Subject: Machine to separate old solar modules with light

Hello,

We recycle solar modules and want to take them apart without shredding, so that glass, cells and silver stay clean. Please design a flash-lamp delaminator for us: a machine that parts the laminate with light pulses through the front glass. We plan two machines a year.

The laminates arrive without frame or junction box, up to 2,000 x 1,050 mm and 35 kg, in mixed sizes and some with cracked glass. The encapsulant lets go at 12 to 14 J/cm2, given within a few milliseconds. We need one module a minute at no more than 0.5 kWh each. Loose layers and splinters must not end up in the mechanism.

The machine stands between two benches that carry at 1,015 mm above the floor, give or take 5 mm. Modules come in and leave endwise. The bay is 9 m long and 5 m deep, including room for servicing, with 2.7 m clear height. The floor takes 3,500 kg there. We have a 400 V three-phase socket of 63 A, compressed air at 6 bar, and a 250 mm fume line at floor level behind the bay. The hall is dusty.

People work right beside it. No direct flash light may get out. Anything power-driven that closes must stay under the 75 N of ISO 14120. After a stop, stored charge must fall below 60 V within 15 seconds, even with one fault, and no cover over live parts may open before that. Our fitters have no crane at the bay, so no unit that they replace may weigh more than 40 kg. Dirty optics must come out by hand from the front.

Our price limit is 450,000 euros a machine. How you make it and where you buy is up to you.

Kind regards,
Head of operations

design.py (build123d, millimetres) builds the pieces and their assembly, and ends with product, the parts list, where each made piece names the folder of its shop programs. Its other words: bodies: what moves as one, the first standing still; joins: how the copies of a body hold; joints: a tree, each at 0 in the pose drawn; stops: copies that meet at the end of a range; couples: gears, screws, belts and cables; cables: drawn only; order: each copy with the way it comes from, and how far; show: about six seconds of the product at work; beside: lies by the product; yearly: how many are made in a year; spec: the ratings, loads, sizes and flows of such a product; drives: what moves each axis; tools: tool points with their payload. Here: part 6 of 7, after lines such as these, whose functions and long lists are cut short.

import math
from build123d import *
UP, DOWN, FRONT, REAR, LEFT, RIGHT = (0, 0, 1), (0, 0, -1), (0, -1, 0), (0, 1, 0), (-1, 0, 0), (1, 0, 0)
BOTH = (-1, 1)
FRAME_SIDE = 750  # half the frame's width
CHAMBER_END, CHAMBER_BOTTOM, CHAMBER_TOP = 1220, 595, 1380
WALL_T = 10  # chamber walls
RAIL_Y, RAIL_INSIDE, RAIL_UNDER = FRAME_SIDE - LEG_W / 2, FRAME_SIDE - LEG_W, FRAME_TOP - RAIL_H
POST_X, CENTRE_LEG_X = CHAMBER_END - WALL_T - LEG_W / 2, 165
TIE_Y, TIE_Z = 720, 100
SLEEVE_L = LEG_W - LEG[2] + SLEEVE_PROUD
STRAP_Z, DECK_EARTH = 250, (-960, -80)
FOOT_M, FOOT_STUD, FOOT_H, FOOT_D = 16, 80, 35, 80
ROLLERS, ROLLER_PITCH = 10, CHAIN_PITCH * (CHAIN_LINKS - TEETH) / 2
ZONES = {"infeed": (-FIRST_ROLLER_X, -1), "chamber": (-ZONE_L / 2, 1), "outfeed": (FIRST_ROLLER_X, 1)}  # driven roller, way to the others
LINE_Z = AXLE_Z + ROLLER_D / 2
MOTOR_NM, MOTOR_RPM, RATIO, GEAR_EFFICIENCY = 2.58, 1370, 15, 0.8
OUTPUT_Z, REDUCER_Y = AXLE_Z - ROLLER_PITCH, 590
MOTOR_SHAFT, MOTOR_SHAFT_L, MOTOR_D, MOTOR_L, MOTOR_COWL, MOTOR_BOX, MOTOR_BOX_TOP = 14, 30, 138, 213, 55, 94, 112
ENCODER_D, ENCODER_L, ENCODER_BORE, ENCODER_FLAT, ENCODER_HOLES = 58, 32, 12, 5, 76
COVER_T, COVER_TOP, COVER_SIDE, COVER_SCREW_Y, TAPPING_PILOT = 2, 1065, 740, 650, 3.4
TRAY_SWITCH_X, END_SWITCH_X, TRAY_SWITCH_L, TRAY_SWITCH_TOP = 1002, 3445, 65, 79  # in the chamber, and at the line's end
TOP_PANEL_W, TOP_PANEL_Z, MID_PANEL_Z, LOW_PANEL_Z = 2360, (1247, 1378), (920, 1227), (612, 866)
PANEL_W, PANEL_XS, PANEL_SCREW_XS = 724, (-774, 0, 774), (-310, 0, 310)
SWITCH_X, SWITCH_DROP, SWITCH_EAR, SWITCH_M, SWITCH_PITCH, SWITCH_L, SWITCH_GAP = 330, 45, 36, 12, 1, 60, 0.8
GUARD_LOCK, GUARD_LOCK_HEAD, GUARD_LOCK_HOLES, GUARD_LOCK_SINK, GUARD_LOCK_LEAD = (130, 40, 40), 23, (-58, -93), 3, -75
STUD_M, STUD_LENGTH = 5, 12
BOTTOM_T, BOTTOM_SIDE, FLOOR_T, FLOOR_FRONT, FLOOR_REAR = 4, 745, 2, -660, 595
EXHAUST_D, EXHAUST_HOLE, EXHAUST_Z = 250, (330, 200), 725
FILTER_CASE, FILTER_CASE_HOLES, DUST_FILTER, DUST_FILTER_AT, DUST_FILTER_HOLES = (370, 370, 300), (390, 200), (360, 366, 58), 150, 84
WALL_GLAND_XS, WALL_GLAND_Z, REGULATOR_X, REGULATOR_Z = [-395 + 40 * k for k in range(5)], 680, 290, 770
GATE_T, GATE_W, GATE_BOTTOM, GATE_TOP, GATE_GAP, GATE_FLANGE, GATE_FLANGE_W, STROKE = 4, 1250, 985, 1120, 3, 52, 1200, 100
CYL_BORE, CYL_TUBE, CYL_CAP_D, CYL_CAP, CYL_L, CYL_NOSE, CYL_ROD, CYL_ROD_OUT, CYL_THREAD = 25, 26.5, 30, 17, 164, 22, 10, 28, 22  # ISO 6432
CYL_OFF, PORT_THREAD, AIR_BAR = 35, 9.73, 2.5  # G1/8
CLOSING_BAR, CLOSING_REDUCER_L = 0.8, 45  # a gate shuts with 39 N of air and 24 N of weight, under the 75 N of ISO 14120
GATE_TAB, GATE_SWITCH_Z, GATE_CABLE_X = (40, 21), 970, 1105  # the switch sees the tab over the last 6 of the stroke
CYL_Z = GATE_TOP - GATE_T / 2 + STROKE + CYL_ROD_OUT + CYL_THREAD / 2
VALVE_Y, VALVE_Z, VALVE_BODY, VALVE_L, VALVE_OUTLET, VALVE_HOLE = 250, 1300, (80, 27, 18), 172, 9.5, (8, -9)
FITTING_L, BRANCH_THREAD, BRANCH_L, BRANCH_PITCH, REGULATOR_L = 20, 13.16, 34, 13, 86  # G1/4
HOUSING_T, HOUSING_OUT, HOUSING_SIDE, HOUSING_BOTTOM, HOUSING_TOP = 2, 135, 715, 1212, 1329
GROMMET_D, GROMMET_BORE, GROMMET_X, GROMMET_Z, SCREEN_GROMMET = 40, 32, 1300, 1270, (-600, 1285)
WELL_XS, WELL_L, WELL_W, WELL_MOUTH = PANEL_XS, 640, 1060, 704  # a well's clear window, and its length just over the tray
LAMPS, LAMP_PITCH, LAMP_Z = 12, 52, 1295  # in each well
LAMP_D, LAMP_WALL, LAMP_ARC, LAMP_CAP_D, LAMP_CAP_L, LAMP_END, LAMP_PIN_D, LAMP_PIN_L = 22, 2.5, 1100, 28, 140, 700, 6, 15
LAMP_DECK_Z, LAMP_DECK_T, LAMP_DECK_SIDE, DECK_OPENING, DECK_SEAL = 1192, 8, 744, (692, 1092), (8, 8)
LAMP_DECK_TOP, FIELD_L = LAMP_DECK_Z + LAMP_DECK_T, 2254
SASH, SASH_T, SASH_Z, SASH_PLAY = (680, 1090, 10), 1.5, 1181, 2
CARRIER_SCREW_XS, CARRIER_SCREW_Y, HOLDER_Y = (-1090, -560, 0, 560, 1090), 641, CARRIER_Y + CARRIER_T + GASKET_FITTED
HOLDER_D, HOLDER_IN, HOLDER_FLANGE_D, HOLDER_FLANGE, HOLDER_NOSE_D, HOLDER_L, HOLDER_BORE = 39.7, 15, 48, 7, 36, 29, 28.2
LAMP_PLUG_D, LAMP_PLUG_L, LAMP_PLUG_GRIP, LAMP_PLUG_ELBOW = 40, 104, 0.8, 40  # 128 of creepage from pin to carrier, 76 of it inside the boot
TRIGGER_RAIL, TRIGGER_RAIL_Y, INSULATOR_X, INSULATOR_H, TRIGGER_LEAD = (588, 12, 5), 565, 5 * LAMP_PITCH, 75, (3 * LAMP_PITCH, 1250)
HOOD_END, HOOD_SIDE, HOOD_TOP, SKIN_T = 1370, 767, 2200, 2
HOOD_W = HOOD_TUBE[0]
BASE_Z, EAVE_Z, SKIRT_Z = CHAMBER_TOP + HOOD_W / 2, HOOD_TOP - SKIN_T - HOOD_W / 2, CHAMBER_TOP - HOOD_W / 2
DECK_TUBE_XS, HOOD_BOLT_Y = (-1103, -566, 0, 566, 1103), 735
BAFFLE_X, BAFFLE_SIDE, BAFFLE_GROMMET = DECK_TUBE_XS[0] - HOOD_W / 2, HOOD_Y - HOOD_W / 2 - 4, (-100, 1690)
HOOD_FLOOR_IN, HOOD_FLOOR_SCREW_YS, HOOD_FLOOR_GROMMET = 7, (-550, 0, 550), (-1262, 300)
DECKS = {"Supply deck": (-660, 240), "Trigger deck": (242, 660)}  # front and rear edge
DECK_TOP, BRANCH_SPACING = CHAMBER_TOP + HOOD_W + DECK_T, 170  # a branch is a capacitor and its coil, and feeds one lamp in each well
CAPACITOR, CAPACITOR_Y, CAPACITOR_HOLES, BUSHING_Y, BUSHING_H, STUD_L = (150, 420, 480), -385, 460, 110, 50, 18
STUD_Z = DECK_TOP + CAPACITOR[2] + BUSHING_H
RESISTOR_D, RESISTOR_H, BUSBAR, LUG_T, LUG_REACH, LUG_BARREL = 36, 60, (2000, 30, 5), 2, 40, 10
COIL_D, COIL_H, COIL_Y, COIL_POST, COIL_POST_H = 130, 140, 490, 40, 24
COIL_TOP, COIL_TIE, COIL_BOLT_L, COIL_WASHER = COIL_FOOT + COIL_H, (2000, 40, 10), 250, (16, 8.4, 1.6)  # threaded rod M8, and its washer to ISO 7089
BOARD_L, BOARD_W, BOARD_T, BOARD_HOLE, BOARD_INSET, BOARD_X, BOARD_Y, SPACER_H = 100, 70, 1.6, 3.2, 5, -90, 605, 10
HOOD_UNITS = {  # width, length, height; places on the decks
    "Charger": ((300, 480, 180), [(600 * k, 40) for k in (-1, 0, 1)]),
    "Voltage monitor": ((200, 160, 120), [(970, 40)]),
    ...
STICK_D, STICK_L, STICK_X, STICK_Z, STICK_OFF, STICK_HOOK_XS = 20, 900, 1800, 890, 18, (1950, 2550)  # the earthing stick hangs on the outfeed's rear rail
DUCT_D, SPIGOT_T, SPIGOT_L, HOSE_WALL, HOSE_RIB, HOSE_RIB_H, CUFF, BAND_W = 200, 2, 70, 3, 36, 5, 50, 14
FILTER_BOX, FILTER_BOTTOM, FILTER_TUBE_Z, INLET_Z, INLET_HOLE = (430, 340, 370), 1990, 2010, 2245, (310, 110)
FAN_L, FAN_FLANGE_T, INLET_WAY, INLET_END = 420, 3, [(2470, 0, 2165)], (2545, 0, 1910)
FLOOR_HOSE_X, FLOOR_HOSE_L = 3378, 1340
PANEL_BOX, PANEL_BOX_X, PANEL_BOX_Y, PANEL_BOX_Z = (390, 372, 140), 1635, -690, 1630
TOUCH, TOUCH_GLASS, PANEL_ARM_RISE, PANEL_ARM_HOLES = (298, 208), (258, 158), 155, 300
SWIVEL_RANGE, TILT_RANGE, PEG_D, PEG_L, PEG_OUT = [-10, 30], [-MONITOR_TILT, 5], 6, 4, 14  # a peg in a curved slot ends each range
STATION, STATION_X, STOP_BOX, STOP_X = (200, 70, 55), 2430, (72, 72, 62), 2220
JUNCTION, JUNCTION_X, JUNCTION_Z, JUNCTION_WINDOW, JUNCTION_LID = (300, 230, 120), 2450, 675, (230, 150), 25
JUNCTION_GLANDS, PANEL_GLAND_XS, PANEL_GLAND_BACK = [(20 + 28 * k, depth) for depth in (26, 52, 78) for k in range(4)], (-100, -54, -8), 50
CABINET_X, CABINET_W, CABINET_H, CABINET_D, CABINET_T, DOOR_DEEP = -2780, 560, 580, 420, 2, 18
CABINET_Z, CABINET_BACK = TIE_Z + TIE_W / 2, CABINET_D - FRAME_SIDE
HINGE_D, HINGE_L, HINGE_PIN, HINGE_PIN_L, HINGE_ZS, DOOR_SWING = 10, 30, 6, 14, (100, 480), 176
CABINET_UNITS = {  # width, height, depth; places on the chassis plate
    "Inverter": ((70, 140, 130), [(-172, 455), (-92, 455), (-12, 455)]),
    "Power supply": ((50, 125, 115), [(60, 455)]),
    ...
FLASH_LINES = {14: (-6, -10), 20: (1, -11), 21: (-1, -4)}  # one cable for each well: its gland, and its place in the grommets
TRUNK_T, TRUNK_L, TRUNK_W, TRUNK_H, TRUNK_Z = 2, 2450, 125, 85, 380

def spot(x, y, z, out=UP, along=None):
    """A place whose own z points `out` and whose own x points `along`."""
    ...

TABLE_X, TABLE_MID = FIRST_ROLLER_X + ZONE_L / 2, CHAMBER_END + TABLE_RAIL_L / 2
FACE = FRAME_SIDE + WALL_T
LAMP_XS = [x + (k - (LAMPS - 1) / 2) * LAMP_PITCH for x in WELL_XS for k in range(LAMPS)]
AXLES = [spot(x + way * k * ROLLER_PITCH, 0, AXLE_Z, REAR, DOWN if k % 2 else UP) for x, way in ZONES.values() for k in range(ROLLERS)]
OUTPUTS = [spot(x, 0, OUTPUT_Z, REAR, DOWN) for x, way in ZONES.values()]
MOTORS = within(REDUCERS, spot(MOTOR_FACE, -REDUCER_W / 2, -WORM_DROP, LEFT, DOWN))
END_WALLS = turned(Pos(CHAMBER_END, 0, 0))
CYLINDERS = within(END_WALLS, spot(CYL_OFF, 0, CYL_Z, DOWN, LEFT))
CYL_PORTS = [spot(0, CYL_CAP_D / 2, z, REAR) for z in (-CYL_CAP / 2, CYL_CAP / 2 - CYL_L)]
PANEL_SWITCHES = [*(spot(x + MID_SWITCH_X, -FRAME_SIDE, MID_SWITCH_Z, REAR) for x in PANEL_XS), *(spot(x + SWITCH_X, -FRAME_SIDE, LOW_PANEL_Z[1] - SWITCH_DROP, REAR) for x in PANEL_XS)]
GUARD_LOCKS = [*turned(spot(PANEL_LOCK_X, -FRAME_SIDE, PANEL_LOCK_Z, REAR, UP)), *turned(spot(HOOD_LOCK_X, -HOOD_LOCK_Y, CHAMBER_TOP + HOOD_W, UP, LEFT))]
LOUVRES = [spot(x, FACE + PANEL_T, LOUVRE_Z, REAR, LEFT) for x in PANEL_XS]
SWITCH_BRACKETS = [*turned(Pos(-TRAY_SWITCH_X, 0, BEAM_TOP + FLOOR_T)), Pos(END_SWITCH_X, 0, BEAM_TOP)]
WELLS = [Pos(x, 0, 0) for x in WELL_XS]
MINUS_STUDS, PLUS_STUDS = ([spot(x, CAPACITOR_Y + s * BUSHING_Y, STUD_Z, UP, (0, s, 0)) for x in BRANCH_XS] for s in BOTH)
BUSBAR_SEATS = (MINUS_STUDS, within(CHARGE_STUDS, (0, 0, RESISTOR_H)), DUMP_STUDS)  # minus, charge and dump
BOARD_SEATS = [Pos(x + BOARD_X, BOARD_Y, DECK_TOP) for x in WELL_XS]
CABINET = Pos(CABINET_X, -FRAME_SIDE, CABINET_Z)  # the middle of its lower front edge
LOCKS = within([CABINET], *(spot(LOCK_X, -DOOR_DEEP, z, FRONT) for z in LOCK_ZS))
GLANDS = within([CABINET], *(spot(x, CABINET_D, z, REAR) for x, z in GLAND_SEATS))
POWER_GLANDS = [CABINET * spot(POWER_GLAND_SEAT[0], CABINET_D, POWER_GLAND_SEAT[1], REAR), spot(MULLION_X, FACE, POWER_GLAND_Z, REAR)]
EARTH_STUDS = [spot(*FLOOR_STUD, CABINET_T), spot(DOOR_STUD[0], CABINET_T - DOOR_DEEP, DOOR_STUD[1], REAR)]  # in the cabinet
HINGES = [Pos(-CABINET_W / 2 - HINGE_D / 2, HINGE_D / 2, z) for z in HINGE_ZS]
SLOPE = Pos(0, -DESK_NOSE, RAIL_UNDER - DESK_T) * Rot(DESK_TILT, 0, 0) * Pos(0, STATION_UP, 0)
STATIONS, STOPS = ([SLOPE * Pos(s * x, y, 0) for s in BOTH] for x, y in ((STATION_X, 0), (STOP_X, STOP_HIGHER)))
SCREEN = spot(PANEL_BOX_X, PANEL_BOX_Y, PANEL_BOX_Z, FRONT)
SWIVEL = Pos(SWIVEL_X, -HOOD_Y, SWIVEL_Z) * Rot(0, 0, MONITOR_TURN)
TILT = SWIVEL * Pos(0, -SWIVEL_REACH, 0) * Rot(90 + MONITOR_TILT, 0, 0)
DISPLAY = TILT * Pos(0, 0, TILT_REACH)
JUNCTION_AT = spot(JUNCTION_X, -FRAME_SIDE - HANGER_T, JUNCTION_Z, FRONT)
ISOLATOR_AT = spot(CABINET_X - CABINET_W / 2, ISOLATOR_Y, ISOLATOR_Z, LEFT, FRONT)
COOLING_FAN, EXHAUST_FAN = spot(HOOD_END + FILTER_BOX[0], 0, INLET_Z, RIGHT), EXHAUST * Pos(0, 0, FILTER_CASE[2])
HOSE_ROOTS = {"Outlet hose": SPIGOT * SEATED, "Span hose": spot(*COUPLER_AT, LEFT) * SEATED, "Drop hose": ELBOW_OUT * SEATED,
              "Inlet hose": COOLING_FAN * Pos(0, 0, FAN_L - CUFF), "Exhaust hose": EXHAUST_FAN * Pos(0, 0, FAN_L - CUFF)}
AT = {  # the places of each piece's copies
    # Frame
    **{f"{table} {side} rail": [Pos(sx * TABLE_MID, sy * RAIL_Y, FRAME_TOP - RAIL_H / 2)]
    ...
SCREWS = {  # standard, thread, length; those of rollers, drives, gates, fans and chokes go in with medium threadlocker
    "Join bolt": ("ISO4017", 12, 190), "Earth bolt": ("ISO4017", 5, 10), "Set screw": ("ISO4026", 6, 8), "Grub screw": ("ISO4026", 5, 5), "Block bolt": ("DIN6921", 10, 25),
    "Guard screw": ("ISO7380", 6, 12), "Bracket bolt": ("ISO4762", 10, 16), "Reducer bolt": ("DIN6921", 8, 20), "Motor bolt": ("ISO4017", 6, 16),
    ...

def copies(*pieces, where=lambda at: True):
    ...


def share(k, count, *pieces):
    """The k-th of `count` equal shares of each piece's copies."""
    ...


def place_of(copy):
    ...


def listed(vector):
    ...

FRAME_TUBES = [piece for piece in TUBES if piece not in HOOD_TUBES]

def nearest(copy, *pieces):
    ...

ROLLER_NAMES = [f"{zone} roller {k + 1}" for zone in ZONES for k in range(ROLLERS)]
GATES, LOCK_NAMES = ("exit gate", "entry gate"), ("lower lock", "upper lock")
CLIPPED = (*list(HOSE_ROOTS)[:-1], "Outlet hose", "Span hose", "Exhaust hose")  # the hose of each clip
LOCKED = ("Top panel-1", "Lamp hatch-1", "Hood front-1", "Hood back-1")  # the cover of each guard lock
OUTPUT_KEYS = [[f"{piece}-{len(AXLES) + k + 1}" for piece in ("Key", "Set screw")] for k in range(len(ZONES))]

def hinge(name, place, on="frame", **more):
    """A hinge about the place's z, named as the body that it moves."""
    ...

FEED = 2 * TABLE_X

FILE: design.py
joints = [
    *(hinge(name, axle) for name, axle in zip(ROLLER_NAMES, AXLES)),
    *(hinge(f"{zone} drive", output * Pos(0, 0, REDUCER_Y)) for zone, output in zip(ZONES, OUTPUTS)),
    *(hinge(f"{zone} motor", motor) for zone, motor in zip(ZONES, MOTORS)),
    *({"name": name, "type": "slide", "on": "frame", "moves": name, "at": listed(cylinder.position), "axis": UP, "range": [0, STROKE]} for name, cylinder in zip(GATES, CYLINDERS)),
    hinge("door", CABINET * HINGES[0] * Rot(180, 0, 0), range=[0, DOOR_SWING], after={name: 90 for name in LOCK_NAMES}, holds_by="hand", lifts_off=True),
    *(hinge(name, lock, "door", range=[0, 90], holds_by=share(k, 2, "Lock plug", "Lock body")) for k, (name, lock) in enumerate(zip(LOCK_NAMES, LOCKS))),
    hinge("monitor swivel", SWIVEL, range=SWIVEL_RANGE, holds_by=copies("Monitor swivel", "Monitor arm")),
    hinge("monitor tilt", TILT * spot(0, 0, 0, RIGHT), "monitor swivel", range=TILT_RANGE, holds_by=copies("Monitor head", "Monitor swivel")),
    {"name": "feed", "type": "slide", "on": "frame", "moves": "laminate", "at": [-TABLE_X, 0, LINE_Z], "axis": RIGHT, "range": [0, FEED],
     "after": {name: STROKE for name in GATES}, "lifts_off": True}]

couples = [
    *({"follows": f"{zone} motor", "drive": f"{zone} drive", "ratio": RATIO, "between": share(k, len(ZONES), "Reducer worm", "Reducer output"), "unit": True} for k, zone in enumerate(ZONES)),
    *({"follows": f"{zone} roller 1", "drive": f"{zone} drive", "between": [f"Sprocket-{k * ROLLERS + 1}", f"Drive sprocket-{k + 1}"], "belt": f"Drive chain-{k + 1}", "ratio": 1} for k, zone in enumerate(ZONES)),
    *({"follows": f"{zone} roller {n + 1}", "drive": f"{zone} roller {n}", "between": [f"Sprocket-{k * ROLLERS + n + 1}", f"Sprocket-{k * ROLLERS + n}"],
       "belt": f"Chain-{k * (ROLLERS - 1) + n}", "ratio": 1} for k, zone in enumerate(ZONES) for n in range(1, ROLLERS))]

DRIVE_NM, GATE_N = round(MOTOR_NM * RATIO * GEAR_EFFICIENCY), round(AIR_BAR / 10 * math.pi / 4 * (CYL_BORE ** 2 - CYL_ROD ** 2))
drives = [
    *({"joint": f"{zone} drive", "by": share(k, len(ZONES), "Motor stator", "Motor rotor"), "rated": DRIVE_NM, "peak": 1.5 * DRIVE_NM, "speed": MOTOR_RPM * 6 / RATIO, "brake": False}
      for k, zone in enumerate(ZONES)),
    *({"joint": name, "by": share(k, 2, "Cylinder body", "Cylinder rod"), "rated": GATE_N, "peak": GATE_N, "speed": STROKE, "brake": False} for k, name in enumerate(GATES))]

# ---------------------------------------------------------------- Product: order of assembly


def put(names, way, travel):
    return {"put": names, "from": listed(way), "travel": travel}


def fit(names, travel, sense=1):
    """Steps that bring each copy in along its own z."""
    ways = {}
    for copy in names:
        ways.setdefault(tuple(listed(Plane(place_of(copy)).z_dir * sense)), []).append(copy)
    return [put(batch, way, travel) for way, batch in ways.items()]


def drive_in(*screws, where=lambda at: True):
    return [step for piece in screws for step in fit(copies(piece, where=where), SCREWS[piece][2] + 5)]


def edge_in(names, *then):
    """Screws that come from the side, because something stands in front of their place."""
    return [{"put": step["put"], "path": [listed(Vector(step["from"]) * step["travel"]), *then]} for step in fit(names, SCREWS[names[0].rsplit("-", 1)[0]][2] + 2)]


def edge_along(names, travel):
    """Pieces that come from the front or the rear, whichever is nearer, and go home along their own z."""
    return [{"put": step["put"], "path": [listed(Vector(step["from"]) * travel), [0, 100 * s, 0]]}
            for s in BOTH for step in fit([copy for copy in names if place_of(copy).position.Y * s > 0], travel)]


def sideways(names, travel):
    """Steps that bring the front copies from the front, and the rear ones from the rear."""
    return [put([copy for copy in names if place_of(copy).position.Y * s > 0], (0, s, 0), travel) for s in BOTH]


def group(name, first, *steps, way=None, travel=0, path=None):
    """Builds a group aside, and brings it in."""
    arrival = {"put": [f"@{name}"], **({"path": path} if path else {"from": listed(way), "travel": travel} if way else {})}
    return [{"group": name, "steps": [{"put": first}, *steps]}, arrival]


def feet(where):
    return [put(copies("Foot plate", where=where), DOWN, 20), put(copies("Foot nut", where=where), DOWN, 20), put(copies("Levelling foot", where=where), DOWN, FOOT_STUD + 5)]


def stand():
    def inside(at):
        return abs(at.X) < CHAMBER_END
    return group("stand", copies("Post"), put(copies("Post cap"), UP, 20), *sideways(copies("Stand beam", "Chamber front rail", "Chamber rear rail"), 100),
                 *sideways(copies("Front centre leg", "Rear centre leg"), 100), *sideways(copies("Stand tie", "Centre tie"), 100),
                 *sideways(copies("Middle post"), 100), put(copies("Cross tie", where=lambda at: abs(at.X) < POST_X - 1), DOWN, 100),
                 *(put(copies("Cross beam", "Carrier beam", "Cross tie", where=lambda at: abs(at.X - s * POST_X) < 1), (s, 0, 0), 100) for s in BOTH),
                 put(copies("Carrier beam", where=lambda at: abs(at.X) < POST_X - 1), UP, 900), *feet(inside))


def table(name, s):
    def here(at):
        return at.X * s > CHAMBER_END
    rails = [piece for piece in FRAME_TUBES if piece.endswith("rail")]
    return group(name, copies(*rails, where=here), put(copies("Carrier beam", where=here), UP, 120), put(copies("Rail cap", where=here), (s, 0, 0), 20),
                 put(copies("Leg", "Inner leg", "Trunk leg", "Box leg", where=here), DOWN, 20), *sideways(copies("Table tie", "Earth tie", where=here), 100),
                 put(copies("Cross tie", "Cabinet bearer", where=here), DOWN, 100), *feet(here),
                 put(copies("Infeed chain pan", "Outfeed chain pan", where=here), UP, 40), *drive_in("Floor screw", where=here), way=(s, 0, 0), travel=100)


def gate_unit(k):
    def part(*pieces):
        return share(k, 2, *pieces)
    out, fittings = Plane(END_WALLS[k]).x_dir, copies("Air fitting", "Closing reducer", where=lambda at: at.X * (1 - 2 * k) > 0)
    return group(f"{GATES[k]} wall", part("End wall"), *fit(part("Gate switch"), 15), *fit([nearest(part("Gate switch")[0], "Switch nut")], SWITCH_L),
                 put(part("Gate seal"), out, 10), put(part("Gate guide"), out, 20), *fit(part("Guide screw"), 30), put(part("Gate"), UP, 420),
                 put(part("Cylinder bracket"), out, 20), *fit(part("Cylinder bolt"), 20), put(part("Nose nut"), DOWN, 15), put(part("Rod nut")[:1], UP, 10),
                 put(part("Cylinder body", "Cylinder rod", "Cylinder switch"), UP, 230), put(part("Rod nut")[1:], DOWN, 15),
                 put(part("Valve"), out, 20), *fit(part("Valve screw"), 30), *fit(fittings, 10), way=out, travel=100)


def drive_unit(k, zone):
    def part(*pieces):
        return share(k, len(ZONES), *pieces)
    return group(f"{zone} gearmotor", part("Reducer housing", "Reducer worm", "Reducer output"), put(part("Motor stator", "Motor rotor", "Motor cowl"), -Plane(MOTORS[k]).z_dir, 40),
                 *(step for s in BOTH for step in edge_in([bolt for bolt in part("Motor bolt") if (place_of(bolt).position.Y - MOTORS[k].position.Y) * s > 0], [0, 80 * s, 0])),
                 put(part("Encoder body", "Encoder hub"), FRONT, 35), *fit(part("Encoder screw"), 15), put(part("Drive bracket"), REAR, 80),
                 *fit(part("Reducer bolt"), 25), *fit(OUTPUT_KEYS[k][:1], 10), put(part("Drive sprocket"), REAR, 50), *fit(OUTPUT_KEYS[k][1:], 15), path=[[0, 0, -25], [0, 400, 0]])


def roller_unit(k, name):
    def part(*pieces):
        return share(k, len(AXLES), *pieces)
    return group(name, part("Roller tube"), *fit(part("Guide flange"), 120), put(part("Front stub"), FRONT, 25), put(part("Rear stub"), REAR, 25), *fit([f"Key-{k + 1}"], 10), put(part("Sprocket"), REAR, 125),
                 *fit([f"Set screw-{k + 1}"], 15), *sideways(part("Pillow block", "Bearing insert"), 45), put(part("Grub screw"), UP, 10), way=UP, travel=480)


def chain_guard(k):
    return group(f"chain guard {k + 1}", share(k, len(ZONES), "Chain guard"), *fit(share(k, len(ZONES), "Guard end"), 10), way=UP, travel=520)


def tray_switch(k):
    sensor, (upper, lower) = share(k, len(SWITCH_BRACKETS), "Tray switch"), share(k, len(SWITCH_BRACKETS), "Tray switch nut")
    return group(f"tray switch {k + 1}", share(k, len(SWITCH_BRACKETS), "Switch bracket"), put([upper], UP, 10), put(sensor, UP, TRAY_SWITCH_L), put([lower], DOWN, 30), way=UP, travel=480)


def lamp_field():
    front_holders, rear_holders = sideways(copies("Lamp holder"), 120)
    lamps = [put(share(k, len(LAMP_XS), "Lamp tube", "Lamp end"), FRONT, 2 * LAMP_END + 60) for k in range(len(LAMP_XS))]
    rails = ({"put": copies("Window rail")[k::2], "path": [[0, 0, 2], [-40 * s, 0, 0], [0, 0, 200]]} for k, s in enumerate((1, -1)))
    return group("lamp field", copies("Lamp deck"), *sideways(copies("Deck seal"), 10), *rails, put(copies("Wing mirror"), UP, 20), *drive_in("Mirror screw"),
                 put(copies("Lamp carrier"), UP, 20), *fit(copies("Reflector nut"), 10), *edge_along(copies("Carrier screw"), 12), put(copies("Rail insulator"), UP, 20),
                 put(copies("Trigger rail"), UP, 20), *drive_in("Trigger rail screw"), *fit(copies("Holder washer"), 10), rear_holders, *lamps, front_holders,
                 *fit(copies("Lamp plug"), LAMP_PLUG_L), put(copies("Reflector"), UP, 50), *drive_in("Reflector screw"), way=UP, travel=400)


def chamber_wall(name, s, *steps):
    """A wall gets its brackets and its guard lock, and goes on from its side."""
    def here(at):
        return at.Y * s > 0 and at.Z < CHAMBER_TOP
    return group(name.lower(), copies(name), put(copies("Wall bracket", "Guard lock", where=here), (0, -s, 0), 20), *drive_in("Wall bracket screw", "Guard lock screw", where=here),
                 *steps, way=(0, s, 0), travel=SWITCH_L + 10)


def window(k):
    """A pane lies on its gasket in its sash, and slides in through the front wall."""
    sash, gasket, tile = share(k, len(WELLS), "Window sash", "Window gasket", "Quartz tile")
    return group(f"window {k + 1}", [sash], put([gasket], UP, 20), put([tile], UP, 20), way=FRONT, travel=FACE + SASH[1] / 2 + 10)


def actuator(cover):
    def part(piece):
        return share(LOCKED.index(cover), len(LOCKED), piece)
    return [*fit(part("Actuator stud"), STUD_LENGTH + 5, -1), *fit(part("Lock actuator"), 15), *fit(part("Actuator nut"), 15)]

def chain_hatch(k):
    hatch, louvre, *screws = share(k, len(LOUVRES), "Chain hatch", "Louvre", "Louvre screw")
    return group(hatch.lower(), [hatch], put([louvre], REAR, 20), *fit(screws, 20), way=REAR, travel=20)


def gate_housing_unit(name, s, *steps):
    def here(at):
        return at.X * s > 0
    return group(name.lower(), copies(name), put(copies("Housing cleat", where=here), (-s, 0, 0), 20), *fit(copies("Housing rivet", where=here), 15), *steps, way=(s, 0, 0), travel=200)


def with_handles(copy, half_width, span, *steps):
    """A panel gets its handles, and goes on from the front."""
    def here(at):
        return abs(at.X - place_of(copy).position.X) < half_width and span[0] < at.Z < span[1]
    return group(copy.lower(), [copy], put(copies("Handle", where=here), FRONT, 20), *drive_in("Handle screw", where=here), *steps, way=FRONT, travel=50)


def hood_skeleton():
    def level(z):
        return lambda at: abs(at.Z - z) < 1
    return group("hood skeleton", copies("Hood sill"), put(copies("Deck tube", "End tube", where=level(BASE_Z)), UP, 60), put(copies("Hood cross tube", where=level(SKIRT_Z)), DOWN, 20),
                 *sideways(copies("Skirt stub"), 60), put(copies("Hood upright", "Screen upright"), UP, 20), put(copies("End tube", where=level(FILTER_TUBE_Z)), RIGHT, 60),
                 put(copies("Hood eave"), UP, 20), put(copies("End tube", "Roof tube", where=level(EAVE_Z)), UP, 60), way=UP, travel=150)


def earth(where):
    return [*fit(copies("Earth washer", where=where), 10), *drive_in("Earth bolt", where=where)]


def hood_bulkheads():
    up = [0, 0, HOOD_TOP - LAMP_DECK_Z]
    return [put(copies("Baffle"), UP, up[2]), *drive_in("Baffle screw", where=lambda at: abs(at.X) < CHAMBER_END), put(["Grommet-4"], LEFT, 10), put(copies("Baffle seal"), RIGHT, 70),
            {"put": copies("Thermal cut-out"), "path": [[-20, 0, 0], up]}, *edge_in(copies("Supply screw", where=lambda at: at.X < BAFFLE_X), up),
            *({"put": copies(piece), "path": [[0, 0, 70], [s * 300, 0, 0]]} for piece, s in (("Entry hood floor", -1), ("Exit hood floor", 1))),
            {"put": copies("Inlet grille"), "path": [[-20, 0, 0], up]}, *drive_in("Baffle screw", where=lambda at: abs(at.X) > CHAMBER_END), put(["Grommet-5"], UP, 10)]


def pulse_supply():
    """The decks go in bare, and each unit is lifted onto them through the open front or rear."""
    def lifted(s, *pieces):
        return {"put": copies(*pieces), "path": [[0, 0, 30], [0, 1100 * s, 0]]}
    plus_lugs, minus_lugs = share(0, 2, "Capacitor lug"), share(1, 2, "Capacitor lug")
    return [{"put": copies(*DECKS), "path": [[0, 0, 30], [2 * HOOD_END, 0, 0]]}, *drive_in("Supply deck screw"),
            lifted(-1, "Charger", "Voltage monitor", "Air switch"), lifted(1, "Dump resistor", "Dump relay"), lifted(1, "Pulse coil"), lifted(1, "Igniter"),
            *drive_in("Supply screw", where=lambda at: at.X > BAFFLE_X), lifted(1, "Coil tie"), *drive_in("Coil bolt"), *fit(copies("Coil washer"), 20), *fit(copies("Coil nut"), 20),
            *earth(lambda at: at.Z > CHAMBER_TOP),
            put(copies("Board spacer"), UP, 20), put(copies("Trigger board"), UP, 20), *fit(copies("Board screw"), 60),
            lifted(-1, "Capacitor"), *drive_in("Capacitor bolt"), put([*plus_lugs, "Busbar-1"], UP, 25), put(copies("Diode block") + minus_lugs, UP, 25),
            put([*copies("Charging resistor"), "Dump busbar-1"], UP, 25), put(["Busbar-2"], UP, 25), put(copies("Busbar nut"), UP, 25),
            *(step for piece in ("Guard lock", "Guard lock screw") for step in edge_along(copies(piece, where=lambda at: at.Z > CHAMBER_TOP), 50))]


def cabinet():
    return [*group("chassis", copies("Chassis plate"), put(copies(*CABINET_UNITS), FRONT, 150), *drive_in("Unit screw"))[:1],
            *group("cabinet", copies("Cabinet case"), *fit(["Earth nut-1"], 15),
                   put([*copies("Cabinet gland"), "Power gland-1"], REAR, 20), *fit(copies("Gland nut"), CABINET_D + 20),
                   {"put": ["Power gland nut-1"], "path": [[0, -30, 0], [-20, 0, 0], [0, -CABINET_D, 0]]}, put(copies("Mains inlet"), LEFT, 20), *edge_in(copies("Inlet screw"), [20, 0, 0], [0, -350, 0]),
                   put(["@chassis"], FRONT, CABINET_D + 20), *drive_in("Chassis screw"), way=FRONT, travel=CABINET_D + 70),
            *drive_in("Cabinet screw"),
            *group("door", copies("Cabinet door", "Door seal"), *fit(["Earth nut-2"], 15), *(put(share(k, 2, "Lock body", "Lock plug"), FRONT, 30) for k in range(2)),
                   *fit(copies("Lock nut"), 30), *fit(copies("Lock tongue"), 10), *drive_in("Tongue screw"), path=[[0, 0, HINGE_PIN_L + 1], [-14, 0, 0], [0, -200, 0]])]


def hose(name):
    """A hose takes its clips over its cuffs, and goes on its spigot."""
    clips = [clip for clip, owner in zip(copies("Hose clip", "Exhaust clip"), CLIPPED) if owner == name]
    return group(name.lower(), [f"{name}-1"], *fit(clips, CUFF, -1), way=Plane(HOSE_ROOTS[name]).z_dir, travel=SPIGOT_L)


def cover(piece, sensor, nut):
    upper, lower = copies(nut)
    return group(piece.lower(), copies(piece), put([upper], UP, 10), put(copies(sensor), UP, 25), put([lower], DOWN, 20), way=UP, travel=30)


SLOPE_UP = Plane(SLOPE).z_dir
UNDER_TABLE = [[0, -300, 0], [0, 0, -400], [0, -1300, 0]]  # a way out from between the rails
order = [
    *stand(), *gate_unit(0), *gate_unit(1), *drive_in("End wall screw"), *table("infeed table", -1), *table("outfeed table", 1),
    *(step for k, zone in enumerate(ZONES) for step in drive_unit(k, zone)), *drive_in("Bracket bolt"),
    *edge_along(copies("Crush sleeve"), SLEEVE_L + 5), *edge_along(copies("Join bolt"), SCREWS["Join bolt"][2] + 2), *edge_along(copies("Join nut"), 25),
    *earth(lambda at: at.Z < CHAMBER_TOP),
    put(copies("Bottom sheet"), FRONT, 1520), put(copies("Bin runner"), FRONT, 1520), *drive_in("Bottom screw"),
    *group("bin", copies("Particle bin"), *sideways(copies("Bin end"), 10), way=FRONT, travel=1400), put(copies("Floor plate"), UP, 480),
    *drive_in("Floor screw", where=lambda at: abs(at.X) < CHAMBER_END), *(step for k in range(len(SWITCH_BRACKETS)) for step in tray_switch(k)), *drive_in("Switch bracket screw"),
    *(step for k, name in enumerate(ROLLER_NAMES) for step in roller_unit(k, name)), *drive_in("Block bolt"),
    {"put": copies("Chain", "Drive chain"), "in_place": "wound"},  # each is closed by a connecting link, drawn as a plain one
    *(step for k in range(len(ZONES)) for step in chain_guard(k)), *edge_in(copies("Guard screw"), [0, 0, -120], [0, 300, 0]),
    {"put": copies("Chain shroud"), "path": UNDER_TABLE}, *edge_in(copies("Shroud screw"), *UNDER_TABLE),
    put(copies("Drive guard"), DOWN, 160), *drive_in("Drive guard screw", "Rod stud"), *fit(copies("Guard rod"), 25),
    *lamp_field(), *drive_in("Lamp deck screw"), *chamber_wall("Rear wall", 1),
    *chamber_wall("Front wall", -1, *fit(copies("Panel switch"), 15), *fit(copies("Switch nut", where=lambda at: at.Y < 0 and abs(at.X) < POST_X), SWITCH_L)),
    *drive_in("Wall screw"), *(step for k in range(len(WELLS)) for step in window(k)), *sideways(copies("Liner"), 260), *edge_along(copies("Liner screw"), 12),
    put([*copies("Filter case", "Wall gland", "Air regulator"), "Power gland-2"], REAR, 20), *drive_in("Filter case screw", "Regulator screw"),
    put(copies("Dust filter"), UP, FILTER_CASE[1]), *drive_in("Filter screw"), put(copies("Exhaust fan"), REAR, 20), *fit(share(0, 2, "Fan screw"), 15), *fit(copies("Air branch"), 15),
    *group("lamp hatch", copies("Lamp hatch"), *actuator("Lamp hatch-1"), way=REAR, travel=50), *(step for k in range(len(LOUVRES)) for step in chain_hatch(k)),
    put(copies("Drive hatch"), REAR, 20), *drive_in("Hatch screw"),
    *with_handles("Top panel-1", TOP_PANEL_W / 2, TOP_PANEL_Z, *actuator("Top panel-1")),
    *(step for copy in copies("Side panel") for step in with_handles(copy, PANEL_W / 2, MID_PANEL_Z)),
    *with_handles("Port panel-1", PANEL_W / 2, MID_PANEL_Z, *fit(copies("Claw nut"), 10), put(copies("Blank flange"), FRONT, 20), put(copies("Claw"), FRONT, 20), *drive_in("Claw screw")),
    *(step for copy in copies("Low panel") for step in with_handles(copy, PANEL_W / 2, LOW_PANEL_Z)),
    put(copies("Panel clip"), FRONT, 20), *drive_in("Clip screw", "Thumb screw"),
    *hood_skeleton(), *fit(copies("Hood bolt"), HOOD_W + 20), *pulse_supply(), *hood_bulkheads(),
    put(copies("Hood roof", "Hood left roof"), UP, 20), *group("left end", copies("Hood left end"), put(copies("Spigot"), LEFT, 20), way=LEFT, travel=20), put(copies("Hood right end"), RIGHT, 20),
    *group("hood back", copies("Hood back"), *actuator("Hood back-1"), way=REAR, travel=50),
    *with_handles("Hood front-1", HOOD_END, (CHAMBER_TOP, HOOD_TOP), put(copies("Front stiffener", "Centre cleat", "Front cleat"), REAR, 20), *fit(copies("Hood rivet"), 15), *actuator("Hood front-1")),
    *drive_in("One-way screw", "Skin screw"), *gate_housing_unit("Entry housing", -1), *gate_housing_unit("Exit housing", 1, put(copies("Gooseneck"), RIGHT, 20), *fit(copies("Gooseneck nut"), 20)),
    *drive_in("Housing screw"), *fit(copies("Grommet", where=lambda at: at.Z < CHAMBER_TOP), 10), put(copies("Stack light base", "Green lens", "Amber lens", "Red lens", "Stack light cap"), UP, 20),
    put(copies("Bridge"), UP, 150), *drive_in("Bridge screw"), *cover("Infeed cover", "Light barrier", "Barrier nut"),
    *cover("Outfeed cover", "End barrier", "End barrier nut"), *drive_in("Cover screw"),
    put(copies("Stick hook"), REAR, 20), *drive_in("Hook screw"), put(copies("Earthing stick"), UP, 30),
    put(copies("Filter box"), RIGHT, 20), *drive_in("Filter box screw"), put(copies("Cooling fan"), RIGHT, 20), *fit(share(1, 2, "Fan screw"), 15),
    put(copies("Panel arm"), RIGHT, 20), put(copies("Monitor arm", "Monitor swivel", "Monitor head"), RIGHT, 20), *drive_in("Arm screw"),
    put(copies("Panel housing", "Touch panel", "Touch glass"), FRONT, 20), *drive_in("Panel screw"),
    put(copies("Monitor case", "Monitor screen"), Plane(DISPLAY).z_dir, 20), *drive_in("Monitor screw"),
    put(copies("Infeed desk", "Outfeed desk"), FRONT, 100), *drive_in("Desk screw"),
    *(put(share(k, 2, "Button station", "Red button", "Blue button", "White button"), SLOPE_UP, 20) for k in range(2)), put(copies("Stop box"), SLOPE_UP, 20),
    *fit(copies("Station screw"), 75), put(copies("Stop collar"), SLOPE_UP, 20), put(copies("Stop head"), SLOPE_UP, 55),
    *group("junction box", copies("Box hanger"), put(copies("Junction box", "Junction window"), FRONT, 20), *drive_in("Junction screw"), way=FRONT, travel=50), *drive_in("Hanger screw"),
    *cabinet(), put(copies("Trunk"), REAR, 20), *drive_in("Trunk screw"),
    *hose("Outlet hose"), put(copies("Duct coupler"), LEFT, SPIGOT_L), *hose("Span hose"), put(copies("Duct elbow"), LEFT, SPIGOT_L), *hose("Drop hose"), *hose("Inlet hose"), *hose("Exhaust hose"),
    {"put": copies("Floor hose"), "path": [[0, 0, 130], [0, FLOOR_HOSE_L + 100, 0]]},
    *(put([f"Module frame-{k + 1}", f"{cells}-1"], FRONT, 100) for k, cells in enumerate(("Blue cells", "Black cells"))),
    *group("load", copies("Carrier tray"), put(copies("Laminate"), UP, 20), way=LEFT, travel=2200)]

# ---------------------------------------------------------------- Product: cables
# 400 V 63 A: inlet and isolator > breaker 63 A > two contactors in series > three chargers (16 A each), and the drive breaker 10 A > three inverters (1.3 A each).
# The cores from the inlet to the last charger are 16 mm2, and so are the inlet's neutral and earth.
# 230 V: breaker and the inlet's neutral > fan breaker 6 A > cooling fan (1.6 A), exhaust fan (0.9 A) and the power supply.
# 24 V 10 A: power supply > controller, safety relays, junction box, touch panel, monitor, stack light, valves, sensors, voltage monitor, guard locks, dump relays and trigger boards.
# Each 24 V way that leaves the cabinet has a fuse of 4 A in the terminal strip.
# 10 kV 5.4 A: chargers > charge busbar > for each of twelve branches a 100 ohm resistor, a diode and a 720 uF capacitor: 432 kJ in 16 s.
# The diodes keep each capacitor's charge to itself when a lamp misfires. The air switch and the thermal cut-out stop the chargers.
# The cables that cross the outgoing air, between the hood's floor and the baffle, are rated 105 C.
# Pulse, 3.8 kA for 2.1 ms at a damping of 0.7: capacitor > choke > rear lamp plug > front lamp plug > earthed minus busbar. The choke holds a flashover to 7 kA.
# A branch feeds one lamp in each well; a lamp holds off 10 kV until its own well's rail is pulsed, so one well takes the whole bank.
# Flash lines: three outputs of the controller > three cables of four cores, 0.5 mm2 (24 V, 0 V, flash, return), one to each well's trigger board > its igniter (0.5 A) > its rail.
# No cable joins one board to another. The controller fires the left, the middle and the right well in turn, and the second safety relay breaks the returns.
# Each flash lays about 16 J/cm2 on a third of the laminate; three make a cycle of 60 s and 0.4 kWh.
# Dump: each capacitor > two diodes in parallel, each with its own foot and stud > dump busbar > two relays, closed without power, each with a 220 ohm resistor: 60 V in 5 s, or in 10 s through one alone.
# The voltage monitor reads every capacitor by a lead of its own, shows them on the touch panel, and checks both relays. It opens the guard locks of top panel,
# lamp hatch, hood front and hood back only when all twelve are under 60 V. Each capacitor also has a bleeder, and the fitter hangs the earthing stick on what he touches.
# Motors: one inverter each, by four cores of 1.5 mm2. Encoders: infeed and chamber on the controller's counters, outfeed on the junction box.
# The infeed's light barrier, buttons, and the entry gate's valve and cylinder switches are on the controller; those of the outfeed are on the junction box,
# with the three tray switches: two in the chamber that are both covered when the tray stands in its middle, and one that ends the feed behind the last light barrier.
# First safety relay: both emergency stops, the six panel switches and the four guard locks. It drops the contactors, the valves, the trigger boards and the dump relays.
# Second safety relay: the two gate switches, which see the shut gates themselves. While a gate is open it bars chargers and flash lines and drops the dump relays; the rollers run.
# Earth: inlet > terminal strip > cabinet > door; > chargers; > infeed table > stand > outfeed table > earthing stick; > supply deck > minus busbar. The wires' ring lugs are left off
# Air, 2.5 bar: regulator > Y fitting > a valve for each gate > its cylinder's lower end, and by the closing reducer its upper end. Without power both ends are vented.


def cable(d, finish, *way):
    """A cable along these corners, each rounded."""
    way = [Vector(point) for point in way]
    way = [b for a, b in zip([None, *way], way) if a is None or (b - a).length > 0.01]
    ahead = [(b - a).normalized() for a, b in zip(way, way[1:])]
    tangents = [0, *(math.tan(math.radians(a.get_angle(b)) / 2) for a, b in zip(ahead, ahead[1:])), 0]
    room = [0.98 * (b - a).length / (s + t + 1e-9) for a, b, s, t in zip(way, way[1:], tangents, tangents[1:])]
    through = [(way[0], ahead[0])]
    for k in range(1, len(ahead)):
        cut = min(5 * d, room[k - 1], room[k]) * tangents[k]
        through += [(way[k] - ahead[k - 1] * cut, ahead[k - 1]), (way[k] + ahead[k] * cut, ahead[k])] if cut > 0.01 else []
    return {"d": d, "finish": finish, "through": [["frame", listed(point), listed(heading)] for point, heading in (*through, (way[-1], ahead[-1]))]}


def steps(start, *moves):
    """A way from the start: a move such as ("y", 800) sets one coordinate, a point goes straight there."""
    way = [Vector(start)]
    for move in moves:
        way.append(Vector(*(move[1] if axis == move[0] else v for axis, v in zip("xyz", way[-1]))) if isinstance(tuple(move)[0], str) else Vector(move))
    return way


def point(place, x=0, y=0, z=0):
    return (place * Pos(x, y, z)).position


def terminal(copy, number):
    """A terminal of a cased unit, counted from its middle."""
    piece = copy.rsplit("-", 1)[0]
    width, length, height = CABINET_UNITS[piece][0] if piece in CABINET_UNITS else HOOD_UNITS[piece][0]
    return point(place_of(copy), 9 * (number + int(width / 9) % 2 / 2), 8 - length / 2, height)


WIRING_Y, CROSSING_Z, HOOD_WIRING_Z = -600, 520, BAFFLE_GROMMET[1]
MAINS_D, CORE_D, PHASE_CORES_D = 21, 7, 15  # 16 mm2: the sheathed cable, a single core, and a bundle of three
INLET_EARTH, CHARGER_EARTH = ("Terminal strip-1", -23), ("Terminal strip-1", 22)  # the strip's two end ways
UNDER_FLOOR_Y, UNDER_FLOOR_Z, BESIDE_DECK_Y, RISER_Y, OVER_BANK_Z = 540, 825, 672, 688, STUD_Z + 150
FLASH_OUTPUTS, FLASH_Y, FLASH_Z = (-6, -4, -3), 575, 1740  # the controller's terminal for each well, and the flash lines' way along the hood
SHEATH, SIGNAL, PULSE, AIR, EARTH, NEUTRAL = "black rubber", "grey plastic", "red rubber", "blue plastic", "green plastic", "#6fb4e8 plastic"


def lane(number):
    """Y and z of a cable's lane in the trunk."""
    return FRAME_SIDE + 22 + 14 * (number % 5), TRUNK_Z + 10 + 13 * (number // 5)


def inner(number):
    """The terminal that is bridged to the outgoing cable of that number."""
    return "Terminal strip-1", 2 * number - 21


def from_cabinet(number):
    """From the terminal strip out through a gland."""
    gland = GLANDS[number].position
    return [*steps(terminal("Terminal strip-1", 2 * number - 22), ("y", WIRING_Y + 70)), Vector(gland.X, WIRING_Y + 70, gland.Z), gland]


def into_trunk(number):
    """From the cabinet to the left end of the trunk."""
    y, z = lane(number)
    return [*from_cabinet(number), *steps(GLANDS[number].position, ("y", y), ("z", z))]


def at_junction(number, z=CROSSING_Z - 60):
    """From inside the junction box down through a gland."""
    x, depth = JUNCTION_GLANDS[number]
    return steps(point(JUNCTION_AT, x, -50, min(depth, 68)), ("z", JUNCTION_Z - 75), point(JUNCTION_AT, x, -90, depth), ("z", z))


def junction_to_trunk(number):
    """From the junction box to the right end of the trunk."""
    y, z = lane(number + 15)
    return [*at_junction(number, z), Vector(JUNCTION_X + JUNCTION_GLANDS[number][0], y, z)]


def on(way, *moves):
    return [*way, *steps(way[-1], *moves)]


def to_housing(way, s, dx, dz):
    """Out of the trunk, up the rear and in through a gate housing's grommet."""
    return on(way, ("x", s * GROMMET_X + dx), ("z", GROMMET_Z + dz), ("y", HOUSING_SIDE - 40))


def to_hood(number, dx, dz):
    """From the cabinet through the entry housing, the hood's floor and the baffle."""
    x, y = HOOD_FLOOR_GROMMET
    return on(to_housing(into_trunk(number), -1, dx, dz), ("y", y + 140), (x + dx, y + dz, GROMMET_Z + dz), ("z", HOOD_WIRING_Z + dx), ("y", BAFFLE_GROMMET[0] + dz), ("x", BAFFLE_X + 40))


def down_to(way, end):
    return on(way, ("x", end.X), ("y", end.Y), end)


def through_rear_wall(way, gland):
    x = WALL_GLAND_XS[gland]
    return on(way, ("x", x), ("z", CROSSING_Z), (x, FACE + 90, CROSSING_Z + 70), ("z", WALL_GLAND_Z))


def air_line(k):
    """From the Y fitting along the trunk to a gate's housing."""
    mouth, (y, z) = point(AT["Air branch"][0], BOTH[k] * BRANCH_PITCH / 2, 0, BRANCH_L - 10), lane(7 + k)
    return to_housing(steps(mouth, ("x", mouth.X + 35), ("z", CROSSING_Z + 40), (mouth.X + 35, y, CROSSING_Z - 30), ("z", z)), *((1, 0, -9), (-1, 8, -7))[k])


def to_monitor(d, way, number):
    end = terminal("Voltage monitor-1", number)
    return cable(d, SIGNAL, *on(way, ("x", end.X), ("z", end.Z + 45), ("y", end.Y), end))


def switch_chains():
    """The panel switches in series: the middle row on to the top panel's guard lock, the low row to the cabinet. Each guard lock has a cable from the voltage monitor."""
    ends = [point(switch, 0, 0, SWITCH_L + SWITCH_GAP - WALL_T) for switch in PANEL_SWITCHES]
    locks = [point(lock, GUARD_LOCK_LEAD, 0, GUARD_LOCK[2]) for lock in GUARD_LOCKS]
    middle, low, y = [*ends[:3], point(GUARD_LOCKS[0], GUARD_LOCK_LEAD, 10, GUARD_LOCK[2])], ends[3:], (FLOOR_FRONT - RAIL_INSIDE) / 2
    risers = [*(steps(lock, ("y", s * BESIDE_DECK_Y), ("z", DECK_TOP + 50)) for s, lock in zip(BOTH, locks)), *(steps(lock, ("z", DECK_TOP + 60)) for lock in locks[2:])]
    return [*(cable(5, SIGNAL, *steps(a, ("y", y), ("z", b.Z), ("x", b.X), b)) for row in (middle, low) for a, b in zip(row, row[1:])),
            cable(6, SIGNAL, *on(through_rear_wall(into_trunk(18), 2), ("y", RAIL_INSIDE - 40), ("z", low[0].Z), ("y", y), ("x", low[0].X), low[0])),
            *(to_monitor(6, way, number) for way, number in zip(risers, (-9, 9, -10, 10)))]


def floor_switches():
    """Gate and tray switches: each pair's cable comes through the rear wall to one of them, and a link runs on under the floor to the other."""
    def below(way, z):
        return on(way, ("z", z), ("y", UNDER_FLOOR_Y))
    gates = [[steps(point(switch, 0, dy, SWITCH_L + SWITCH_GAP - WALL_T), ("x", s * GATE_CABLE_X)) for dy in (2.5, -3.5)] for s, switch in zip((1, -1), AT["Gate switch"])]
    trays = [[[point(switch, 0, dy, -TRAY_SWITCH_L)] for dy in (2.5, -3.5)] for switch in AT["Tray switch"]]
    lines = []
    for (far, near), way, z in ((gates, through_rear_wall(into_trunk(19), 3), UNDER_FLOOR_Z + 14), (trays[:2], through_rear_wall(junction_to_trunk(10), 4), UNDER_FLOOR_Z)):
        lines += [cable(6, SIGNAL, *on(way, ("y", RAIL_INSIDE - 40), ("z", z), ("y", UNDER_FLOOR_Y)), *below(near[0], z)[::-1]),
                  cable(4, SIGNAL, *below(near[1], z - 7), *below(far[1], z - 7)[::-1])]
    return [*lines, cable(6, SIGNAL, *on(behind_rail(11), ("x", END_SWITCH_X), ("y", 0), point(AT["Tray switch"][2], 0, 0, -TRAY_SWITCH_L)))]


def earth_wires():
    heads = [point(bolt, 0, 0, 3.5) for bolt in AT["Earth bolt"]]
    floor, door = (point(CABINET * stud, 0, 0, STUD_LENGTH) for stud in EARTH_STUDS)
    loop = [["frame", listed(floor), UP], ["frame", listed(door + Vector(30, 140, 60)), UP], ["frame", listed(door + Vector(15, 90, 110)), FRONT], ["door", listed(door), FRONT]]
    return [cable(6, EARTH, *on(from_cabinet(0), ("y", CABINET_BACK + 60), ("x", heads[0].X), ("y", -TIE_Y + 60), ("z", TIE_Z - 45), ("y", -TIE_Y - 60), ("z", TIE_Z), heads[0])),
            *(cable(6, EARTH, *steps(a, ("x", a.X + 35 * s), ("y", RAIL_INSIDE - 40), ("x", b.X - 35 * s), ("y", b.Y), b)) for s, a, b in zip(BOTH, heads[3::2], heads[4::2])),
            cable(6, EARTH, *down_to(to_hood(17, -12, -3), heads[2])), inside_hood(9, EARTH, heads[2], on_busbar(0, 0), OVER_BANK_Z),
            cable(7, EARTH, *steps((STICK_X - 20, FRAME_SIDE + STICK_OFF, STICK_Z - 4), ("z", CROSSING_Z + 60), ("y", RAIL_Y), ("z", STRAP_Z), heads[5])),  # 5 m long, drawn without its coils
            cable(4, EARTH, *steps(terminal(*inner(0)), ("y", floor.Y + 150), (floor.X, floor.Y + 150, floor.Z + 30), ("y", floor.Y), floor)), {"d": 4, "finish": EARTH, "through": loop}]


def to_screen(way, dy, dz, gland):
    """On through the exit housing to a gland of the touch panel."""
    y, z, mouth = SCREEN_GROMMET[0] + dy, SCREEN_GROMMET[1] + dz, point(SCREEN, PANEL_GLAND_XS[gland], -PANEL_BOX[1] / 2, PANEL_BOX[2] - PANEL_GLAND_BACK)
    return on(way, ("y", y + 100), (way[-1].X, y, z), ("x", CHAMBER_END + HOUSING_OUT + 45), (mouth.X - 60, mouth.Y, mouth.Z - 110), (mouth.X, mouth.Y, mouth.Z - 60), (mouth.X, mouth.Y, PANEL_BOX_Z - (TOUCH[1] - 17) / 2))


def gate_lines(k, wire, tube):
    """A gate's valve cable with its links to the second coil and both switches, and its three air tubes."""
    def local(*way):
        return [point(END_WALLS[k], *corner) for corner in steps(*way)]
    out, plug_top, coil = VALVE_BODY[2] / 2, VALVE_Z + 38, VALVE_L / 2 - 16
    outlet_top, ports, switch = VALVE_Z + VALVE_BODY[1] / 2 + 10, [CYL_Z - port.position.Z for port in CYL_PORTS], CYL_OFF + CYL_TUBE / 2 + 9
    plug, inlet = point(END_WALLS[k], out, VALVE_Y + coil, plug_top), point(END_WALLS[k], out, VALVE_Y, VALVE_Z - VALVE_BODY[1] / 2 - 10)
    return [cable(6, SIGNAL, *on(wire, ("y", plug.Y), ("z", plug_top + 40), ("x", plug.X), plug)),
            cable(4, SIGNAL, *local((2 * out, VALVE_Y + coil, plug_top - 8), ("x", 40), ("y", VALVE_Y - coil), ("x", 2 * out))),
            *(cable(3, SHEATH, *local((out, VALVE_Y - coil + 4 * s, plug_top), ("z", plug_top + 25), ("x", switch + 18), (switch + 18, 0, z), ("x", switch)))
              for s, z in zip(BOTH, (CYL_Z + CYL_CAP + 15, CYL_Z + CYL_L - CYL_CAP - 15))),
            cable(6, AIR, *on(tube, ("y", inlet.Y + 100), (tube[-1].X, inlet.Y, HOUSING_BOTTOM + 25), ("x", inlet.X), inlet)),
            cable(6, AIR, *local((out, VALVE_Y - VALVE_OUTLET, outlet_top + CLOSING_REDUCER_L - FITTING_L), ("z", ports[1]), (CYL_OFF, 100, ports[1]), ("y", CYL_CAP_D / 2 + 10))),
            cable(6, AIR, *local((out, VALVE_Y + VALVE_OUTLET, outlet_top), ("z", plug_top + 30), ("x", 60), ("z", ports[0]), (CYL_OFF, 100, ports[0]), ("y", CYL_CAP_D / 2 + 10)))]


def zone_cables(k, power, signal):
    """A zone's motor and encoder cables; those of the chamber pass its rear wall in glands."""
    box, past = (point(MOTORS[k], 0, MOTOR_BOX_TOP - 22, z) for z in ((MOTOR_COWL - MOTOR_L - 37 - MOTOR_BOX) / 2, -MOTOR_L - 70))
    face = point(AT["Encoder body"][k], 0, 0, ENCODER_L)
    if list(ZONES)[k] == "chamber":
        return [cable(9, SHEATH, *on(through_rear_wall(power, 0), ("y", box.Y), ("x", box.X))),
                cable(6, SIGNAL, *on(through_rear_wall(signal, 1), ("y", face.Y - 70), ("x", face.X), ("z", face.Z), face))]
    return [cable(9, SHEATH, *on(power, ("x", past.X), ("z", CROSSING_Z), ("y", box.Y), past, box)),
            cable(6, SIGNAL, *on(signal, ("x", face.X), ("z", CROSSING_Z), ("y", face.Y - 70), ("z", face.Z), face))]


def to_barrier(d, way, top, aside=0):
    """Up behind the rear rail, over the cover and into a light barrier's plug."""
    loop = top + Vector(aside, 7 * d, 0)
    return cable(d, SIGNAL, *on(way, ("x", loop.X), ("z", COVER_TOP + 10), ("y", loop.Y), ("z", top.Z + 3.5 * d), top + Vector(0, 0, 3.5 * d), top))


def behind_rail(number):
    """From the junction box back, and up between the outfeed's rails."""
    return on(at_junction(number), ("y", 30 - RAIL_INSIDE), ("z", RAIL_UNDER - 15))


def from_stop(k):
    return steps(point(STOPS[k], 0, -STOP_BOX[1] / 2 - 10, 16), point(STOPS[k], 0, -STOP_BOX[1] / 2 - 39, 16), ("z", RAIL_UNDER - 65))


def from_station(k, reach):
    s = BOTH[k]
    return steps(point(STATIONS[k], s * (STATION[0] / 2 + 14), 0, 22), ("x", s * reach))


def inside_cabinet(d, finish, *pairs):
    return [cable(d, finish, *steps(terminal(*a), ("y", WIRING_Y)), *steps(terminal(*b), ("y", WIRING_Y))[::-1]) for a, b in pairs]


def inside_hood(d, finish, a, b, z=HOOD_WIRING_Z):
    return cable(d, finish, *steps(a, ("z", z)), *steps(b, ("z", z))[::-1])


def from_plug(lamp, end):
    """Up out of a lamp's front (0) or rear (1) plug, leaning away from the nearest deck tube."""
    top = point(AT["Lamp plug"][2 * lamp + end], LAMP_PLUG_ELBOW, 0, LAMP_END - HOLDER_Y - HOLDER_L)
    lean = math.copysign(8, min((top.X - x for x in DECK_TUBE_XS), key=abs))
    return [top, top + Vector(0, 0, 10), top + Vector(lean, 0, 40)]


def branch_cables(k):
    """A capacitor's lead to its choke, its sense lead, and the two leads of its lamp in each well."""
    plus, minus = (point(AT["Capacitor lug"][k + n], LUG_REACH, 0, LUG_BARREL / 2 + 0.5) for n in (0, LAMPS))
    posts, sense = [point(AT["Pulse coil"][k], 0, s * COIL_POST, COIL_TOP + COIL_POST_H) for s in BOTH], terminal("Voltage monitor-1", 5 - k)
    return [cable(10, PULSE, *steps(plus, ("y", posts[0].Y), posts[0])),
            cable(5, PULSE, *steps(point(PLUS_STUDS[k], 0, 0, STUD_L), ("z", STUD_Z + 45), ("y", sense.Y), ("x", sense.X), sense)),
            *(cable(8, PULSE, *on(from_plug(w * LAMPS + k, 1), ("z", 1780 + 11 * k), ("y", 620 + 12 * w), ("x", plus.X), ("y", posts[1].Y), posts[1])) for w in range(len(WELLS))),
            *(cable(8, SHEATH, *on(from_plug(w * LAMPS + k, 0), ("z", 1520 + 11 * k), ("y", -620 - 12 * w), ("x", minus.X), ("z", minus.Z), minus)) for w in range(len(WELLS)))]


def trigger_cables(k):
    """A well's own flash line from the cabinet to its trigger board, on to its igniter, and on to the rail under its lamps."""
    x, igniter, (number, in_grommet) = BOARD_SEATS[k].position.X, f"Igniter-{k + 1}", list(FLASH_LINES.items())[k]
    supply, pulse = terminal(igniter, -2), terminal(igniter, 2)
    return [cable(6, SIGNAL, *on(to_hood(number, *in_grommet), ("z", FLASH_Z), ("y", FLASH_Y - 7 * k), ("x", x - BOARD_L), ("z", PLUG_Z + 110), (x - BOARD_L, BOARD_Y, PLUG_Z + 60), ("z", PLUG_Z), ("x", x - BOARD_L / 2 + 4))),
            cable(4, SHEATH, *steps((x, BOARD_Y + BOARD_W / 2 - 4, PLUG_Z), ("y", BOARD_Y + 50), ("x", x + BOARD_L), ("z", supply.Z + 25), ("y", supply.Y), ("x", supply.X), supply)),
            cable(7, PULSE, *steps(pulse, ("z", pulse.Z + 40), ("y", RISER_Y), ("x", WELL_XS[k] + TRIGGER_LEAD[0]), ("z", TRIGGER_LEAD[1]), ("y", TRIGGER_RAIL_Y), ("z", LAMP_DECK_TOP + INSULATOR_H)))]


def inlet_cores():
    """From the inlet: the three phases to the breaker, the neutral to the fan breaker, and the earth to the terminal strip."""
    cores = ((PHASE_CORES_D, SHEATH, (-4, 0), 45, 40, ("Breaker-1", -2)), (CORE_D, NEUTRAL, (7, 4), 33, 60, ("Fan breaker-1", 1)), (CORE_D, EARTH, (7, -4), 33, 60, INLET_EARTH))
    return [cable(d, finish, *steps(point(ISOLATOR_AT, *in_hole, 30), ("x", CABINET_X - CABINET_W / 2 + off_wall), ("y", WIRING_Y - ahead)), *steps(terminal(*end), ("y", WIRING_Y - ahead))[::-1])
            for d, finish, in_hole, off_wall, ahead, end in cores]


def charger_earth():
    """The power cable's earth core, from the end of its sheath in the gland to the terminal strip."""
    gland = POWER_GLANDS[0].position
    return cable(CORE_D, EARTH, *steps(terminal(*CHARGER_EARTH), ("y", WIRING_Y + 70)), Vector(gland.X, WIRING_Y + 70, gland.Z), gland)


def power_cable():
    """Four cores of 16 mm2 from the contactors along the trunk and up through the chamber's rear wall to the chargers."""
    start, (low, high), end = terminal("Contactor-1", 2), (gland.position for gland in POWER_GLANDS), terminal("Charger-3", 12)
    return cable(MAINS_D, SHEATH, *steps(start, ("y", WIRING_Y - 40), (low.X, WIRING_Y - 40, low.Z), low, ("y", 0), ("z", TRUNK_Z + 14), ("y", FRAME_SIDE + TRUNK_W - 13), ("x", high.X), ("z", high.Z),
                                    ("y", FACE + 37), ("y", FRAME_SIDE), ("y", RISER_Y - 3), ("z", 1935), ("y", end.Y), ("x", end.X), end))

def on_busbar(k, branch):
    """The tip of a branch's stud on the minus (0), the charge (1) or the dump (2) busbar."""
    return point(BUSBAR_SEATS[k][branch], 0, 0, STUD_L)


def through_baffle(way, dy, dz):
    return on(way, ("z", HOOD_WIRING_Z + dz), ("y", BAFFLE_GROMMET[0] + dy))


PLUG_Z = DECK_TOP + SPACER_H + BOARD_T + 4
FAN_BOXES = [point(fan, duct / 2 + 47, 0, FAN_L / 2) for fan, duct in ((EXHAUST_FAN, EXHAUST_D), (COOLING_FAN, DUCT_D))]
